**Hand tool for taking bicycle chains apart and joining them**

**Who and why**
- Home mechanics who shorten, replace or clean a chain a few times a year. They need to push a rivet out or back in, and to free a stiff link.

**Must fit**
- ISO 9633 chain, 12.7 mm pitch, from 1/2 x 1/8 single-speed to 11-speed.
- Rollers up to 7.8 mm; inner width 2.18 to 3.4 mm.
- Rivets 3.65 mm across, up to 9 mm long.
- Plates up to 9.8 mm deep. An outer and inner plate together measure up to 2.3 mm.
- On the narrowest chain, the inner face of one inner plate lies 3.68 mm from the outer face of the opposite outer plate.

**Targets**
- Starts a rivet that needs 5 kN with no more than 120 N on the handle.
- Frees a stiff link that needs 1.5 kN.
- Survives a full hand, 200 N, anywhere on the handle.
- Stores within 130 x 65 x 25 mm; weighs at most 150 g.
- Hangs on a 4 mm hook.
- Secure to hold with greasy hands.
- The tip that wears on the rivet can be changed at home with a common spanner.
- Lives in a damp garage, wiped with oil now and then.

**Business**
- 100,000 a year.
- Shop price about €15, so at most €5 to make and pack.

**Maker**
- A hand-tool firm with turning, milling, presswork, heat treatment and assembly. Regular suppliers cover forgings, castings, sintered parts, cold-formed parts, springs, plastics, rubber, plating and standard fasteners.

**Design reasoning**

**What the chain and the hand ask for**

1. **Load cases.** There are three: 5 kN along a rivet, 1.5 kN to free a stiff link, and a 200 N hand on a jammed tool. The rivet must travel up to 9 mm.

2. **A screw press, not a lever.** Turning 100 N into 5 kN takes a ratio of 50. A single-stroke lever would move the hand 50 x 9 = 450 mm. A screw does it in small turns and stays where it is left.

3. **M8 x 1 thread.** One turn moves the pin 1 mm, so the user can count turns and stop before the rivet leaves the plate. The lead angle is atan(1 / (π x 7.35)) = 2.5°, so the greased thread locks itself. M8 also passes through a seat made for a 7.8 mm roller; M10 would not.

4. **A sliding T-bar.** With friction of 0.15 in the thread and at the pin, the screw needs about 1 N m per kN. I take 5.2 N m for 5 kN.
   - A fixed T of 83.5 mm puts the inner end of its hand cap 29 mm from the axis: 5.2 / 0.0292 = 178 N, too much.
   - A fixed T that just meets 120 N needs 43 mm there and is 112 mm long. Half of it sticks out past the screw, away from the grip, so the tool stores 56 + 97 = 153 mm long, over the 130 allowed.
   - The same 83.5 mm bar, slid to one end, gives 53 mm: 5.2 / 0.053 = 98 N. Centred, it spins quickly.

**Holding every chain on a fixed anvil**

5. **The anvil takes the rivet load.** If thin shelf ears between the chain's plates took 5 kN, they would see about nine times the stress of the 2 mm stiff-link ears at 1.5 kN: (5 / 1.5) x (2 / 1.2)². So the far outer plate rests on a raised land, and the ears only locate the roller.

6. **No adjusting screw.** An adjustable backing would suit more chains, but adds a threaded piece and a tapped hole. The €5 aim decides for a fixed land. Two distances then matter:
   - Land to shelf is 2.35 mm, which takes the 2.3 mm plate pair of the widest chain.
   - Land to the shelf's other face is 3.55 mm, so the narrowest chain, at 3.68 mm, reaches the land first.
   - The shelf is therefore 1.2 mm thick.

7. **A second shelf for stiff links.** It stands 5 mm from the boss and is 2 mm thick, to enter a 2.18 mm link. Its ears do carry load, so their roots have a 2.5 mm radius and their tips rise about 1.2 mm past the screw axis. Its seat is 8.2 mm wide to let the thread through; the rivet shelf's is 8 mm.

8. **The way out for the rivet.** The anvil slot is 4.3 mm wide for a 3.65 mm rivet. It is open at the side, so a chain with a protruding rivet lifts out.

**A frame that stays straight**

9. **Steel body.** Level with the anvil floor the spine is 8.6 mm deep and about 11 mm wide. At 5 kN, bending and tension give about 370 + 50 = 420 MPa before any notch effect. Die-cast aluminium or zinc would yield. Bringing the same width down to 150 MPa takes a spine over 18 mm deep. I choose 42CrMo4 at 40 HRC, yield about 1120 MPa.

10. **Investment casting.** Milling the whole shape from bar costs too much at this price. A forging would still need its thin, close shelves milled. Casting gives boss, shelves, anvil and tang in one piece. Its scatter of about 0.15 mm exceeds the 0.05 and 0.13 mm margins in decision 6, so the land and both faces of the rivet shelf are cast with 0.4 mm of stock and sawn.

**Parts that turn, push and wear**

11. **Screw.** Boron steel 23MnB4, cold headed with a rolled thread. Turning it from bar as wide as the 11.2 mm head would cut away half the shank's stock. The head lands on the boss as the forward stop, with the pin still inside the body.

12. **Replaceable pin.** A pressed-in dowel is cheaper, but a user cannot change it. This pin has an M4 stud and a 5.5 mm hexagon. It is 3.3 mm across, so it follows a 3.65 mm rivet through the plates. At 5 kN the shank carries 585 MPa and the chamfered end face, 2.9 mm across, 757 MPa. Hardened 100Cr6 takes that: at about 60 HRC it yields in compression at about 2000 MPa.

13. **Bar.** 6 mm wire. With 200 N at its far end the moment at the head is about 12.2 N m, or 574 MPa. A 5 mm bar would reach 990 MPa, about its yield at 36 HRC.

**Something to hold with greasy hands**

14. **Grip.** A polypropylene core is moulded round a notched steel tang, and a soft TPE skin covers the two edges where palm and fingers close. The tail has a hanging eye 4.6 mm across at its narrowest.

15. **Finishes.** The body is blackened, not plated. A 10 µm plating on two faces would take 0.02 of the 0.05 mm plate clearance. The bar, which hands rub, is nickel plated.

**Making**
- Body: investment cast; boss, seats, land and rivet shelf cut in one set-up; hardened, tumbled, blackened.
- Screw: headed, thread rolled, cross-drilled, tip tapped, hardened, blackened.
- Pin: headed, hexagon trimmed, thread rolled, hardened, working end ground, blackened.
- Bar: cropped and chamfered, grooves rolled, hardened, plated.
- Caps: moulded TPU.
- Grip: core, then skin, moulded in place.
- No catalogue components; only grease is added.

**Assembly**
1. Gauge the body's thread, seats, slot and the 2.35 and 3.55 mm distances.
2. Mould the core on the tang, then the skin.
3. Screw the pin into the screw until its collar seats.
4. Snap on one cap, pass the bar through the head, snap on the other.
5. Grease the screw and run it in. Check that the pin passes centrally through both shelves into the slot.

**Check against the brief**
- Chain range: to be tested. Nominal sizes fit, but with cutting scatter, quenching and spring at 5 kN I estimate only 0.03 mm left on the narrowest chain. The stiff-link shelf stays as cast; at up to 2.15 mm thick it also has only 0.03 mm left in a 2.18 mm link. Narrower 12-speed chain and heavy BMX chain with thicker plates are outside the range.
- 5 kN at 120 N: 98 N by calculation, at the inner end of the cap. The frame's roots reach an estimated 990 MPa against 1120; to be tested.
- Stiff link at 1.5 kN: missed if one ear takes most of the load, otherwise to be tested. The ear roots are estimated at up to 1120 MPa, right at yield, and yield slightly if one ear takes most of the load. The chain must be held square. The ears must grow wider along the chain, as far as the next rollers allow, and be worked out for an uneven load; that adds some weight.
- 200 N hand: missed on the stiff-link shelf, whose ears reach yield at 1.5 kN, which takes only about 30 N on the handle. Wider ears won't bear the 13.5 / 1.5 = 9 times that thrust which a full hand can bring, so I ask the buyer: is a slipping drive, with a low setting for this shelf and a high one for the anvil, worth part of the €5? It has 65 - 55 = 10 mm and, with the wider ears, 150 - 128 = 22 g to fit in, and the ears need a test at what the low setting lets through on a slick thread. On the anvil, missed at the bar's end, and at 53 mm too on a slick thread, otherwise to be tested: at 53 mm the hand can put about 11 kN on a pin that misses the rivet. The frame roots then yield at the skin, with an estimated set of 0.003 mm. With friction at 0.10 the same hand brings 10.6 / 0.7 = 15 kN, or 420 x 15 / 5 = 1260 MPa in the spine, past its yield. A hand at the bar's end can bring about 13.5 kN even at 0.15. The spine then sees 420 x 13.5 / 5 = 1130 MPa, at its yield, and the pin's end face about 2040 MPa, so frame and pin may keep a set, and the pin's collar may dent the screw's tip. On its high setting the drive must slip at about 6 N m, above the 5.2 that starts a rivet: even with friction down at 0.10, or about 0.7 N m per kN, that brings only 6 / 0.7 = 8.6 kN, or 420 x 8.6 / 5 = 720 MPa in the spine. Frame, pin and screw tip need a test at that thrust, as the frame roots still yield at the skin.
- Storage: met as drawn, 115 x 55 x 19 mm against 130 x 65 x 25, with the screw run in and the bar slid toward the grip.
- Mass: met as drawn, 128 g against 150. Size and mass must be worked out again with the wider ears and any slipping drive.
- Hook: met, 4.6 mm eye.
- Tip change: met, 5.5 mm spanner.
- Greasy hands and rust: to be tested. Black oxide protects only while oiled.
- Cost: not costed. Before release all pieces, any slipping drive, assembly and packing must be added up at 100,000 a year against the €5. The fixed anvil, cast body and headed parts serve it.
- Thread engagement: about 11 mm when a rivet starts out, about 6 mm on the stiff-link shelf, and nearly 4 mm when a long rivet starts back in. That last case gives 5000 / (π x 6.9 x 3.7 / 2) = 125 MPa in shear, against about 0.58 x 990 = 570 MPa at yield with the screw hardened to 36 HRC like the bar.

I haven't yet drawn the wider ears into the model that follows. They hold up its release, and so does the buyer's answer on the slipping drive, which the model also still lacks.

design.py (build123d, millimetres) builds the pieces and their assembly, and ends with product, the parts list, where each made piece names the folder of its shop programs. Its other words: bodies: what moves as one, the first standing still; joins: how the copies of a body hold; joints: a tree, each at 0 in the pose drawn; holds_by: the pair that keeps a setting, or hand, or load; stops: copies that meet at the end of a range; order: each copy with the way it comes from, and how far; show: about six seconds of the product at work; stands: false if it is held, hung or bolted down; comes_out: pulls right out; in_place: wound, tied or threaded where it sits; yearly: how many are made in a year; spec: the ratings, loads, sizes and flows of such a product.

FILE: design.py
"""Bicycle chain tool: a screw press with two chain shelves, a slotted anvil and a sliding T-bar."""
from functools import cache
from math import cos, radians, sin, tan

from build123d import *


# Screw, M8 x 1, along its own z from the tip
THREAD_D, PITCH = 8, 1
THREAD_L, SHANK_L, TIP_CHAMFER = 28, 29.5, 0.6
NECK_D, NECK_R = THREAD_D - 0.65 * PITCH, 0.4
HEAD_D, HEAD_L, HEAD_R = 11.2, 11.6, 0.7
CROSS_D, CROSS_SINK_D = 6.2, 8.4
CROSS_Z = SHANK_L + HEAD_L / 2
SOCKET_THREAD_L, SOCKET_DEPTH, SOCKET_MOUTH_D, SOCKET_MOUTH_L = 7.5, 9.5, 4.3, 1.5  # tapped for the push pin

# Push pin, for rivets of 3.65, along its own z from the shoulder that takes the thrust
PIN_D, PIN_OUT, PIN_CHAMFER, PIN_ROOT_R = 3.3, 12.7, 0.2, 0.5
HEX_AF, HEX_L = 5.5, 2  # a spanner changes the pin by these flats
STUD_D, STUD_PITCH, STUD_L, STUD_NECK_L, STUD_CHAMFER = 4, 0.7, 6, 1.1, 0.4  # M4
STUD_NECK_D = STUD_D - 0.65 * STUD_PITCH

# T-bar and caps
BAR_D, BAR_L = 6, 78.5
BAR_CHAMFER, GROOVE_D, GROOVE_W, GROOVE_AT = 0.5, 5.2, 2.2, 2.5  # a rolled groove near each end
CAP_L, CAP_FOOT_D, CAP_TOP_D, CAP_ENTRY_D = 12.5, 10.4, 11.2, 8
CAP_LIP_D, CAP_LIP_L, CAP_LIP_R = 10, 1.2, 0.5
CAP_RIM_D, CAP_RIM_L, CAP_RIM_R = 11.5, 2, 1.3
CAP_BORE, CAP_DEPTH, CAP_SEAT_L = BAR_D - 0.3, 10, 6
BEAD_PLAY, BEAD_LAND = 0.2, 0.8  # a ring in the bore that snaps into the groove

# Body: the screw runs along y, y = 0 is the inner face of the boss, and the back lies toward +x
BOSS_R, BOSS_L, SIDE_TAPER = 6.2, 19, 6.5
NOSE_Y, NOSE_X, HEEL_X, BACK_X, BACK_W = -24, 11.8, 13.4, 19.6, 10
CORNER_R, PRONG_R, EDGE_R = 3, 1.4, 0.5
PRONG_X, PRONG_Z, CROWN_X, CROWN_Z, FLANK_X, FLANK_R = -4.6, 5.6, 2.5, 7.2, 12, 6
FACET_Y, FACET_L, FACET_RISE, FACET_LAP = -1.2, 3.5, 1.6, 1
FLOOR_X, ANVIL_Y, ROOT_R, ANVIL_ROOT_R = 6.6, -17.4, 0.7, 1.5
BORE_MOUTH_D, BORE_MOUTH_L = 8.4, 2  # takes the neck of the screw, so that its head lands on the boss
PANEL_X, PANEL_W, PANEL_DEPTH = 6.6, 9.4, 0.15  # a shallow panel round the slot in the nose
LAND_W, LAND_X, LAND_H, LAND_SLOPE, LAND_FOOT_R = 10, 3.8, 1.25, 25, 1  # backs the far outer plate of the chain
LAND_Y = ANVIL_Y + LAND_H
SLOT_W, SLOT_X, MOUTH_W, MOUTH_X, STEP_L = 4.3, 4, 7, -1.2, 1.2  # one width from land to nose
COLLAR_W, COLLAR_T, COLLAR_R, COLLAR_L, COLLAR_CHAMFER = 12, 9.4, 4, 4, 0.8  # runs on as far inside the grip
GRIP_X, GRIP_Y = 22.3, -3.8
TANG_W, TANG_TIP_W, TANG_T, TANG_R, TANG_L = 6.6, 3.2, 8, 1.4, 39
NOTCH_XS, NOTCH_R, NOTCH_DEPTH = (26, 32), 2, 1

# Shelves for ISO 9633 bicycle chain (roller 7.8, plates 9.8 deep), from 1/2 x 1/8 down to 11 speeds
PLATE_GAP = 2.35  # land to rivet shelf: takes the two far plates of the widest chain
CHAIN_SPAN = 3.55  # land to the face toward the screw: the narrowest chain (3.68) bears on the land and stays off the ears
MAIN_Y, MAIN_T = LAND_Y + CHAIN_SPAN, CHAIN_SPAN - PLATE_GAP  # shelf for rivets, thinner for the narrow chains
FACE_STOCK, SAW_D, SAW_X = 0.4, 63, 6.4  # the land and both faces of that shelf are sawn to size, leaving square edges
CAST_Y, CAST_T = MAIN_Y + FACE_STOCK, MAIN_T + 2 * FACE_STOCK
LOOSEN_Y, LOOSEN_T = -5, 2  # shelf for stiff links: its face toward the screw, and its thickness, which enters a 2.18 link as cast
LOOSEN_ROOT_R, LOOSEN_RISE = 2.5, 2  # its ears take the thrust: a full root, and tips that rise past the screw axis
EAR_X, EAR_EDGE_R, MAIN_RISE, SEAT_STOCK = 0.2, 0.3, 0.6, 0.2
MAIN_SEAT_D, LOOSEN_SEAT_D = 8, THREAD_D + 0.2  # the thread passes through the nearer seat
SHELVES = [(LOOSEN_Y, LOOSEN_T, LOOSEN_SEAT_D), (CAST_Y, CAST_T, MAIN_SEAT_D)]

# Grip: a hard core, and a rubber skin where the hand bears. Along its own x from the mouth. Rows: x, half width, half thickness
GRIP_ROWS = [(0, 9.3, 9), (8, 10.8, 9.2), (18, 12.5, 9.3), (28, 13.5, 9.3), (38, 13.7, 9.3), (48, 13.2, 9.3), (56, 12.1, 8.8),
             (62, 10.8, 6.8), (66.5, 9.4, 5.3), (70.5, 7.3, 4.2), (73, 4.8, 2.8), (74.2, 2.2, 1.3), (74.5, 0.5, 0.3)]
BARREL_HALF_W = 11  # what is wider than this bulges from the sides of the barrel
GRIP_L, GRIP_A, GRIP_B = map(max, zip(*GRIP_ROWS))
GRIP_EDGE_R, DRAFT = 0.8, 1.5
CORE_HALF_W, CORE_TAIL_L, SKIN_TAIL = 10.3, 17, 2
RING_X, RING_PITCH, RING_W = 7.8, 24.6, 2.5
RING_XS = [RING_X + k * RING_PITCH for k in range(3)]
RING_FLOOR_RS = (7.8, 6.5)
KEY_W, KEY_R, KEY_FLOOR = 3.4, 0.8, 1  # slots that key the skin into the core
KEY_XS = [RING_X + k * RING_PITCH / 4 for k in range(1, 9)] + [62]
KEY_HS = (6.5, 7.5, 8, 8.5, 8.5, 8.5, 8.5, 7, 4.4)
EYE_X, EYE_L, EYE_W, EYE_R = 67.6, 6.6, 4.6, 1.2

TIP_Y, BAR_X = -1.8, 12.8

ON_END = (Align.CENTER, Align.CENTER, Align.MIN)


def side_z(x):
    """Half the thickness of the spine, which tapers from the boss to the back."""
    return BOSS_R / cos(radians(SIDE_TAPER)) - x * tan(radians(SIDE_TAPER))


def boss_section():
    """Round over the thread, and a wedge toward the back."""
    x, z = BOSS_R * sin(radians(SIDE_TAPER)), BOSS_R * cos(radians(SIDE_TAPER))
    with BuildSketch() as section:
        with BuildLine():
            top = ThreePointArc((x, z), (-BOSS_R, 0), (x, -z))
            Polyline(top @ 0, (GRIP_X, side_z(GRIP_X)), (GRIP_X, -side_z(GRIP_X)), top @ 1)
        make_face()
    return section.sketch


def jaw_section():
    """The same wedge, swelling to a barrel under the anvil and the shelves."""
    with BuildSketch() as section:
        with BuildLine():
            crown = ThreePointArc((PRONG_X, PRONG_Z), (CROWN_X, CROWN_Z), (FLANK_X, side_z(FLANK_X)))
            Polyline(crown @ 1, (GRIP_X, side_z(GRIP_X)), (GRIP_X, 0), (PRONG_X, 0), crown @ 0)
        make_face()
        fillet(section.vertices().sort_by_distance(crown @ 1)[0], FLANK_R)
        mirror(about=Plane.XZ)
    return section.sketch


def body_outline():
    """The side view, with the chain gap and its two shelves."""
    with BuildSketch() as outline:
        Polygon((PRONG_X, NOSE_Y), (NOSE_X, NOSE_Y), (BACK_X, GRIP_Y - BACK_W / 2), (BACK_X, GRIP_Y + BACK_W / 2), (HEEL_X, BOSS_L),
                (-2 * BOSS_R, BOSS_L), (-2 * BOSS_R, 0), (FLOOR_X, 0), (FLOOR_X, ANVIL_Y), (PRONG_X, ANVIL_Y), align=None)
        for y, thickness, _ in SHELVES:
            with Locations((FLOOR_X, y)):
                Rectangle(FLOOR_X - PRONG_X, thickness, align=(Align.MAX, Align.MAX))
        fillet(outline.vertices().filter_by(lambda v: v.X >= NOSE_X), CORNER_R)
        fillet(outline.vertices().filter_by(lambda v: abs(v.X - PRONG_X) < 0.01 and v.Y <= ANVIL_Y), PRONG_R)
        for y, radius in ((0, ROOT_R), (LOOSEN_Y, LOOSEN_ROOT_R), (LOOSEN_Y - LOOSEN_T, LOOSEN_ROOT_R),
                          (CAST_Y, ROOT_R), (CAST_Y - CAST_T, ROOT_R), (ANVIL_Y, ANVIL_ROOT_R)):
            fillet(outline.vertices().sort_by_distance((FLOOR_X, y))[0], radius)
    return outline.sketch


def body_half(section, start_y, end_y):
    """A section run from under the facets to one end of the body, cut to the outline, with its rims rounded."""
    with BuildPart() as half:
        extrude(Plane.XZ.offset(-start_y) * section, start_y - end_y)
        extrude(body_outline(), 2 * CROWN_Z, both=True, mode=Mode.INTERSECT)
        walls = half.faces().filter_by(lambda f: abs(f.normal_at().Z) < 0.001 and f.center().X > PRONG_X - 1)
        fillet([e for e in walls.edges() if abs(e.center().Z) > 1 and abs(e.center().Y - start_y) > 0.01], EDGE_R)
    return half.part


def seats(stock=0):
    """The room for the chain's roller in each shelf."""
    with BuildPart() as room:
        for y, thickness, d in SHELVES:
            with BuildSketch(Plane.XZ.offset(thickness / 2 - y)):
                Circle(d / 2 - stock)
                Rectangle(d, d, align=(Align.MAX, Align.CENTER))
            extrude(amount=thickness, both=True)
    return room.part


def saw_cuts():
    """The room for the chain's plates on each side of the rivet shelf, with a radius at its root."""
    with BuildPart() as room:
        with BuildSketch(Plane.XZ.offset(-LAND_Y), Plane.XZ.offset(-MAIN_Y)):
            with Locations((SAW_X - SAW_D / 2, 0)):
                Circle(SAW_D / 2)
        extrude(amount=-PLATE_GAP)
        fillet(room.edges().filter_by(GeomType.CIRCLE), ROOT_R)
    return room.part


@cache
def body_casting():
    """The body before its boss is drilled and its seats, land and rivet shelf are sized."""
    with BuildPart() as body:
        # Jaw, bevelled down to the boss by a facet on each side
        add(body_half(jaw_section(), FACET_Y + FACET_LAP, NOSE_Y))
        root, tip = (Vector(x, FACET_Y, side_z(x)) for x in (FLOOR_X, FLANK_X))
        n = Vector(0, -FACET_L, FACET_RISE).cross(tip - root)
        for side in (1, -1):
            split(bisect_by=Plane((root.X, root.Y, side * root.Z), z_dir=(n.X, n.Y, side * n.Z)), keep=Keep.BOTTOM)
        # Each shelf ends in an arc, which its seat parts into two ears
        for (y, thickness, _), rise in zip(SHELVES, (LOOSEN_RISE, MAIN_RISE)):
            with BuildSketch(Plane.XZ.offset(thickness / 2 - y)):
                with BuildLine():
                    arc = ThreePointArc((EAR_X, CROWN_Z), (EAR_X - rise, 0), (EAR_X, -CROWN_Z))
                    Polyline(arc @ 1, (-BOSS_R, -CROWN_Z), (-BOSS_R, CROWN_Z), arc @ 0)
                make_face()
            extrude(amount=thickness, both=True, mode=Mode.SUBTRACT)
            fillet(body.edges(Select.NEW), EAR_EDGE_R)
        add(body_half(boss_section(), FACET_Y - FACET_LAP, BOSS_L))
        add(seats(SEAT_STOCK), mode=Mode.SUBTRACT)
        # Anvil land, clear of the root and rounded at its foot, and stepped rivet slot
        with BuildSketch(Plane.XZ.offset(-ANVIL_Y)):
            with Locations((LAND_X, 0)):
                Rectangle(LAND_X - MOUTH_X + LAND_H, LAND_W, align=(Align.MAX, Align.CENTER))
        extrude(amount=-LAND_H - FACE_STOCK, taper=LAND_SLOPE)
        fillet(body.edges(Select.LAST).filter_by(lambda e: abs(e.center().Y - ANVIL_Y) < 0.01), LAND_FOOT_R)
        with BuildSketch(Plane.XZ.offset(-LAND_Y - FACE_STOCK)) as slot:
            Polygon((PRONG_X, 0), (SLOT_X, 0), (SLOT_X, SLOT_W / 2), (MOUTH_X + STEP_L, SLOT_W / 2), (MOUTH_X, MOUTH_W / 2),
                    (PRONG_X, MOUTH_W / 2), align=None)
            mirror(about=Plane.XZ)
            fillet(slot.vertices().group_by(Axis.X)[-1], ROOT_R)
        extrude(amount=LAND_Y + FACE_STOCK - NOSE_Y, mode=Mode.SUBTRACT)
        with Locations((PANEL_X, NOSE_Y)):
            Box(PANEL_X - PRONG_X, PANEL_DEPTH, PANEL_W, align=(Align.MAX, Align.MIN, Align.CENTER), mode=Mode.SUBTRACT)
        add(Pos(GRIP_X, GRIP_Y) * tang())
    return body.part


@cache
def tang():
    """The collar, and the notched blade that the grip is moulded on; x = 0 is the mouth of the grip."""
    with BuildPart() as blade:
        with BuildSketch(Plane.YZ):
            RectangleRounded(COLLAR_W, COLLAR_T, COLLAR_R)
        extrude(amount=COLLAR_L, both=True)
        chamfer(blade.edges().group_by(Axis.X)[0], COLLAR_CHAMFER)
        for x, width in ((0, TANG_W), (TANG_L, TANG_TIP_W)):
            with BuildSketch(Plane.YZ.offset(x)):
                RectangleRounded(width, TANG_T, TANG_R)
        loft(ruled=True)
        with BuildSketch(Plane.XZ):
            with Locations([(x, side * (TANG_T / 2 + NOTCH_R - NOTCH_DEPTH)) for x in NOTCH_XS for side in (1, -1)]):
                Circle(NOTCH_R)
        extrude(amount=TANG_W, both=True, mode=Mode.SUBTRACT)
    return blade.part


def make_body():
    with BuildPart() as body:
        add(body_casting())
        with Locations(Plane((0, BOSS_L, 0), z_dir=(0, 1, 0))):
            CounterBoreHole(THREAD_D / 2, BORE_MOUTH_D / 2, BORE_MOUTH_L, BOSS_L)
        add(seats(), mode=Mode.SUBTRACT)
        add(saw_cuts(), mode=Mode.SUBTRACT)
    return body.part


@cache
def grip_shape():
    """The outside of the finished grip."""
    with BuildPart() as grip:
        for x, half_w, half_t in GRIP_ROWS:
            with BuildSketch(Plane.YZ.offset(x)):
                bulge = max(half_w - BARREL_HALF_W, 0)
                with BuildLine():
                    turns = [radians(a) for a in range(30, 390, 15)]
                    Spline([((half_w - bulge * (1 - sin(t) ** 6)) * sin(t), half_t * cos(t)) for t in turns], periodic=True)
                make_face()
        loft()
        fillet(grip.faces().sort_by(Axis.X)[0].edges(), GRIP_EDGE_R)
        # Draft on the face of the mouth
        for side in (1, -1):
            split(bisect_by=Plane((0.1, 0, 0), z_dir=(1, 0, side * tan(radians(DRAFT / 2)))))
    return grip.part


@cache
def core_slots():
    """The slots of one side: they thin the core and anchor the skin, and run right through behind the tang."""
    with BuildPart() as slots:
        for x, height in zip(KEY_XS, KEY_HS):
            floor = TANG_W / 2 + KEY_FLOOR if x < TANG_L else 0
            with BuildSketch(Plane((x, floor, 0), (1, 0, 0), (0, 1, 0))):
                RectangleRounded(KEY_W, height, KEY_R)
            extrude(amount=GRIP_A + 1 - floor, taper=-DRAFT / 2)
    return slots.part


@cache
def core_room():
    """The part of the grip that the hard core takes; the soft skin takes the rest."""
    tail_x = GRIP_L - SKIN_TAIL - CORE_TAIL_L
    with BuildPart() as room:
        with BuildSketch():
            Rectangle(tail_x, 2 * CORE_HALF_W, align=(Align.MIN, Align.CENTER))
            with Locations((tail_x, 0)):
                Ellipse(CORE_TAIL_L, CORE_HALF_W)
            with Locations((RING_XS[0], 0)):
                Rectangle(2 * RING_XS[0], 2 * GRIP_A, align=(Align.MAX, Align.CENTER))
            with Locations([(x, 0) for x in RING_XS]):
                Rectangle(RING_W, 2 * GRIP_A, mode=Mode.SUBTRACT)
        extrude(amount=GRIP_B + 1, both=True, taper=DRAFT)
        with Locations(Plane.YZ):
            Cone(*RING_FLOOR_RS, RING_XS[-1] + RING_W, align=ON_END)
        add([core_slots(), core_slots().mirror(Plane.XZ)], mode=Mode.SUBTRACT)
    return room.part


@cache
def make_grip_core():
    with BuildPart() as core:
        add(grip_shape())
        # Hanging eye, drafted from the middle plane and rounded at both mouths
        for z in (-GRIP_B, 0, GRIP_B):
            flare = abs(z) * tan(radians(2 * DRAFT))
            with BuildSketch(Plane.XY.offset(z)):
                with Locations((EYE_X, 0)):
                    Ellipse(EYE_W / 2 + flare, EYE_L / 2 + flare)
        loft(ruled=True, mode=Mode.SUBTRACT)
        fillet(core.edges(Select.LAST).filter_by(lambda e: e.length > EYE_L and abs(e.center().Z) > 1), EYE_R)
        add(core_room(), mode=Mode.INTERSECT)
        add(tang(), mode=Mode.SUBTRACT)
    return core.part


def make_grip_skin():
    with BuildPart() as skin:
        add(grip_shape())
        add(core_room(), mode=Mode.SUBTRACT)
    return skin.part


def make_screw():
    with BuildPart() as screw:
        with BuildSketch(Plane.XZ) as profile:
            Polygon((0, 0), (THREAD_D / 2 - TIP_CHAMFER, 0), (THREAD_D / 2, TIP_CHAMFER), (THREAD_D / 2, THREAD_L), (NECK_D / 2, THREAD_L),
                    (NECK_D / 2, SHANK_L), (HEAD_D / 2, SHANK_L), (HEAD_D / 2, SHANK_L + HEAD_L), (0, SHANK_L + HEAD_L), align=None)
            fillet(profile.vertices().group_by(Axis.X)[-1], HEAD_R)
            fillet(profile.vertices().sort_by_distance((NECK_D / 2, SHANK_L))[0], NECK_R)
        revolve(axis=Axis.Z)
        with Locations(*[Plane((side * HEAD_D / 2, 0, CROSS_Z), z_dir=(side, 0, 0)) for side in (1, -1)]):
            CounterSinkHole(CROSS_D / 2, CROSS_SINK_D / 2, HEAD_D / 2, 90)
        with Locations(Plane.XY.reverse()):
            CounterBoreHole(STUD_D / 2, SOCKET_MOUTH_D / 2, SOCKET_MOUTH_L, SOCKET_THREAD_L)
            Hole((STUD_D - STUD_PITCH) / 2, SOCKET_DEPTH)
    return screw.part


def make_push_pin():
    with BuildPart() as pin:
        with BuildSketch(Plane.XZ) as profile:
            r, stud_r, neck_r = PIN_D / 2, STUD_D / 2, STUD_NECK_D / 2
            Polygon((0, -PIN_OUT), (r - PIN_CHAMFER, -PIN_OUT), (r, PIN_CHAMFER - PIN_OUT), (r, -HEX_L), (r + 2 * PIN_ROOT_R, -HEX_L), (neck_r, 0),
                    (neck_r, STUD_NECK_L), (stud_r, STUD_NECK_L), (stud_r, STUD_L - STUD_CHAMFER), (stud_r - STUD_CHAMFER, STUD_L), (0, STUD_L),
                    align=None)
            fillet(profile.vertices().sort_by_distance((r, -HEX_L))[0], PIN_ROOT_R)
        revolve(axis=Axis.Z)
        with BuildSketch():
            RegularPolygon(HEX_AF / 2, 6, major_radius=False)
        extrude(amount=-HEX_L)
    return pin.part


def make_bar():
    with BuildPart() as bar:
        Cylinder(BAR_D / 2, BAR_L)
        chamfer(bar.edges().filter_by(GeomType.CIRCLE), BAR_CHAMFER)
        with BuildSketch(*[Plane.XY.offset(side * (BAR_L / 2 - GROOVE_AT - GROOVE_W / 2)) for side in (1, -1)]):
            Circle(BAR_D)
            Circle(GROOVE_D / 2, mode=Mode.SUBTRACT)
        extrude(amount=GROOVE_W / 2, both=True, mode=Mode.SUBTRACT)
    return bar.part


def make_cap():
    with BuildPart() as cap:
        with BuildSketch(Plane.XZ) as profile:
            r, bead_z, rim_z = CAP_BORE / 2, CAP_DEPTH - GROOVE_AT - BEAD_PLAY, CAP_L - CAP_RIM_L
            Polygon((0, CAP_DEPTH), (r, CAP_DEPTH), (r, bead_z), (GROOVE_D / 2, bead_z), (GROOVE_D / 2, bead_z - BEAD_LAND),
                    (r, bead_z - GROOVE_W + 2 * BEAD_PLAY), (r, CAP_DEPTH - CAP_SEAT_L), (CAP_ENTRY_D / 2, 0),
                    (CAP_LIP_D / 2, 0), (CAP_LIP_D / 2, CAP_LIP_L), (CAP_FOOT_D / 2, CAP_LIP_L),
                    (CAP_TOP_D / 2, rim_z), (CAP_RIM_D / 2, rim_z), (CAP_RIM_D / 2, CAP_L), (0, CAP_L), align=None)
            fillet(profile.vertices().sort_by_distance((CAP_RIM_D / 2, CAP_L))[0], CAP_RIM_R)
            fillet(profile.vertices().sort_by_distance((CAP_LIP_D / 2, 0))[0], CAP_LIP_R)
        revolve(axis=Axis.Z)
    return cap.part


AXIS_Z = GRIP_B
BAR_Y = TIP_Y + CROSS_Z
CAP_AT = BAR_L / 2 - CAP_DEPTH
SLIDE = CAP_AT - HEAD_D / 2
FEED_IN = TIP_Y + SHANK_L - BOSS_L
TURN = 360 / PITCH
THRUST, TORQUE = 5000, 5.2  # N and N m to start a rivet
LOOSEN_THRUST, HAND = 1500, 200  # N to free a stiff link, and a hand's full force
EAR_LOAD_X, EAR_LOAD_Z = 1.5, 4.8  # where the chain's inner plate bears on an ear

if __name__ == "__main__":
    grip_at = Location((GRIP_X, GRIP_Y, AXIS_Z))
    screw_at = Location((0, TIP_Y, AXIS_Z), (-90, 0, 0))
    bar_at = Location((BAR_X, BAR_Y, AXIS_Z), (0, 90, 0))
    cap = make_cap()
    assembly = Compound(children=[
        Location((0, 0, AXIS_Z)) * make_body(),  # Body-1
        grip_at * make_grip_core(),  # Grip core-1
        grip_at * make_grip_skin(),  # Grip skin-1
        screw_at * make_screw(),  # Screw-1
        screw_at * make_push_pin(),  # Push pin-1
        bar_at * make_bar(),  # Bar-1
        bar_at * Pos(0, 0, CAP_AT) * cap,  # Cap-1
        bar_at * Rot(180, 0, 0) * Pos(0, 0, CAP_AT) * cap,  # Cap-2
    ])

product = {
    "name": "Bicycle chain tool",
    "yearly": 100000,

    "pieces": {
        "Body": {"folder": "body", "material": "alloy steel 42CrMo4", "finish": "blackened steel",
                 "threads": [{"male": False, "d": THREAD_D, "pitch": PITCH, "from": [0, 0, 0], "to": [0, BOSS_L - BORE_MOUTH_L, 0]}]},
        "Grip core": {"folder": "grip_core", "material": "PP", "finish": "black plastic"},
        "Grip skin": {"folder": "grip_skin", "material": "TPE", "finish": "#b02a34 plastic"},
        "Screw": {"folder": "screw", "material": "bolt steel 23MnB4", "finish": "blackened steel",
                  "threads": [{"male": True, "d": THREAD_D, "pitch": PITCH, "from": [0, 0, 0], "to": [0, 0, THREAD_L]},
                              {"male": False, "d": STUD_D, "pitch": STUD_PITCH, "from": [0, 0, SOCKET_MOUTH_L], "to": [0, 0, SOCKET_THREAD_L]}]},
        "Push pin": {"folder": "push_pin", "material": "bearing steel 100Cr6", "finish": "blackened steel",
                     "threads": [{"male": True, "d": STUD_D, "pitch": STUD_PITCH, "from": [0, 0, STUD_NECK_L], "to": [0, 0, STUD_L]}]},
        "Bar": {"folder": "bar", "material": "bolt steel 23MnB4", "finish": "nickel"},
        "Cap": {"folder": "cap", "material": "TPU", "finish": "black plastic"},
    },
    "bodies": {"frame": ["Body-1", "Grip core-1", "Grip skin-1"], "screw": ["Screw-1", "Push pin-1"], "bar": ["Bar-1", "Cap-1", "Cap-2"]},
    "joins": [["Grip core-1", "Body-1", "overmould"], ["Grip skin-1", "Grip core-1", "overmould"],
              ["Cap-1", "Bar-1", "snap"], ["Cap-2", "Bar-1", "snap"]],
    "joints": [
        {"name": "feed", "type": "screw", "on": "frame", "moves": "screw", "at": [0, 0, AXIS_Z], "axis": [0, 1, 0], "pitch": PITCH,
         "range": [-FEED_IN * TURN, (BOSS_L - TIP_Y) * TURN], "comes_out": True},
        {"name": "lever", "type": "turn-slide", "on": "screw", "moves": "bar", "at": [0, BAR_Y, AXIS_Z], "axis": [1, 0, 0],
         "range": {"slide": [-SLIDE - BAR_X, SLIDE - BAR_X]}, "holds_by": "hand"},
    ],
    # The feed ends with the head of the screw on the boss
    "stops": [{"joint": "feed", "at": -FEED_IN * TURN, "between": ["Screw-1", "Body-1"]},
              {"joint": "lever.slide", "at": -SLIDE - BAR_X, "between": ["Cap-1", "Screw-1"]},
              {"joint": "lever.slide", "at": SLIDE - BAR_X, "between": ["Cap-2", "Screw-1"]}],
    "order": [
        {"put": ["Body-1"]},
        {"put": ["Grip core-1"], "from": [1, 0, 0], "travel": TANG_L},
        {"put": ["Grip skin-1"], "in_place": "poured"},
        {"group": "spindle", "steps": [
            {"put": ["Screw-1"]},
            {"put": ["Push pin-1"], "from": [0, -1, 0], "travel": STUD_L + 3},
            {"group": "handle", "steps": [{"put": ["Bar-1"]}, {"put": ["Cap-1"], "from": [1, 0, 0], "travel": CAP_L}]},
            {"put": ["@handle"], "from": [1, 0, 0], "travel": BAR_L / 2},
            {"put": ["Cap-2"], "from": [-1, 0, 0], "travel": CAP_L}]},
        {"put": ["@spindle"], "from": [0, 1, 0], "travel": BOSS_L - TIP_Y + PIN_OUT},
    ],
    "show": [{"move": {"lever.slide": -BAR_X}, "seconds": 0.5},
             {"move": {"feed": 12 * TURN}, "seconds": 2},
             {"move": {"feed": 5 * TURN}, "seconds": 1.2},
             {"move": {"lever.slide": SLIDE - BAR_X}, "seconds": 0.5},
             {"move": {"feed": -3 * TURN}, "seconds": 2.3, "steady": True}],
    "stands": False,  # held in the hand
    "spec": {
        "size": [126, 63, 19], "grams": 128,
        "work": [{"drive": "feed", "by": "hand", "out": "feed", "travel": 16 * TURN, "newtons": THRUST}],
        # Pin and anvil, or pin and shelf, press on the same chain, so these forces cancel and never reach the grip
        "loads": [{"on": "Push pin-1", "newtons": THRUST, "way": [0, 1, 0], "at": [0, TIP_Y - PIN_OUT, AXIS_Z]},
                  {"on": "Body-1", "newtons": THRUST, "way": [0, -1, 0], "at": [0, LAND_Y, AXIS_Z]},
                  {"on": "Body-1", "newtons": LOOSEN_THRUST, "way": [0, -1, 0], "at": [EAR_LOAD_X, LOOSEN_Y, AXIS_Z + EAR_LOAD_Z]},
                  {"on": "Bar-1", "newtons": HAND, "way": [0, 0, -1], "at": [BAR_X + CAP_AT, BAR_Y, AXIS_Z]},
                  {"joint": "feed", "newton_metres": TORQUE},
                  {"joint": "feed", "newton_metres": HAND * (SLIDE + CAP_AT) / 1000}]},  # the whole bar, against the stop
}
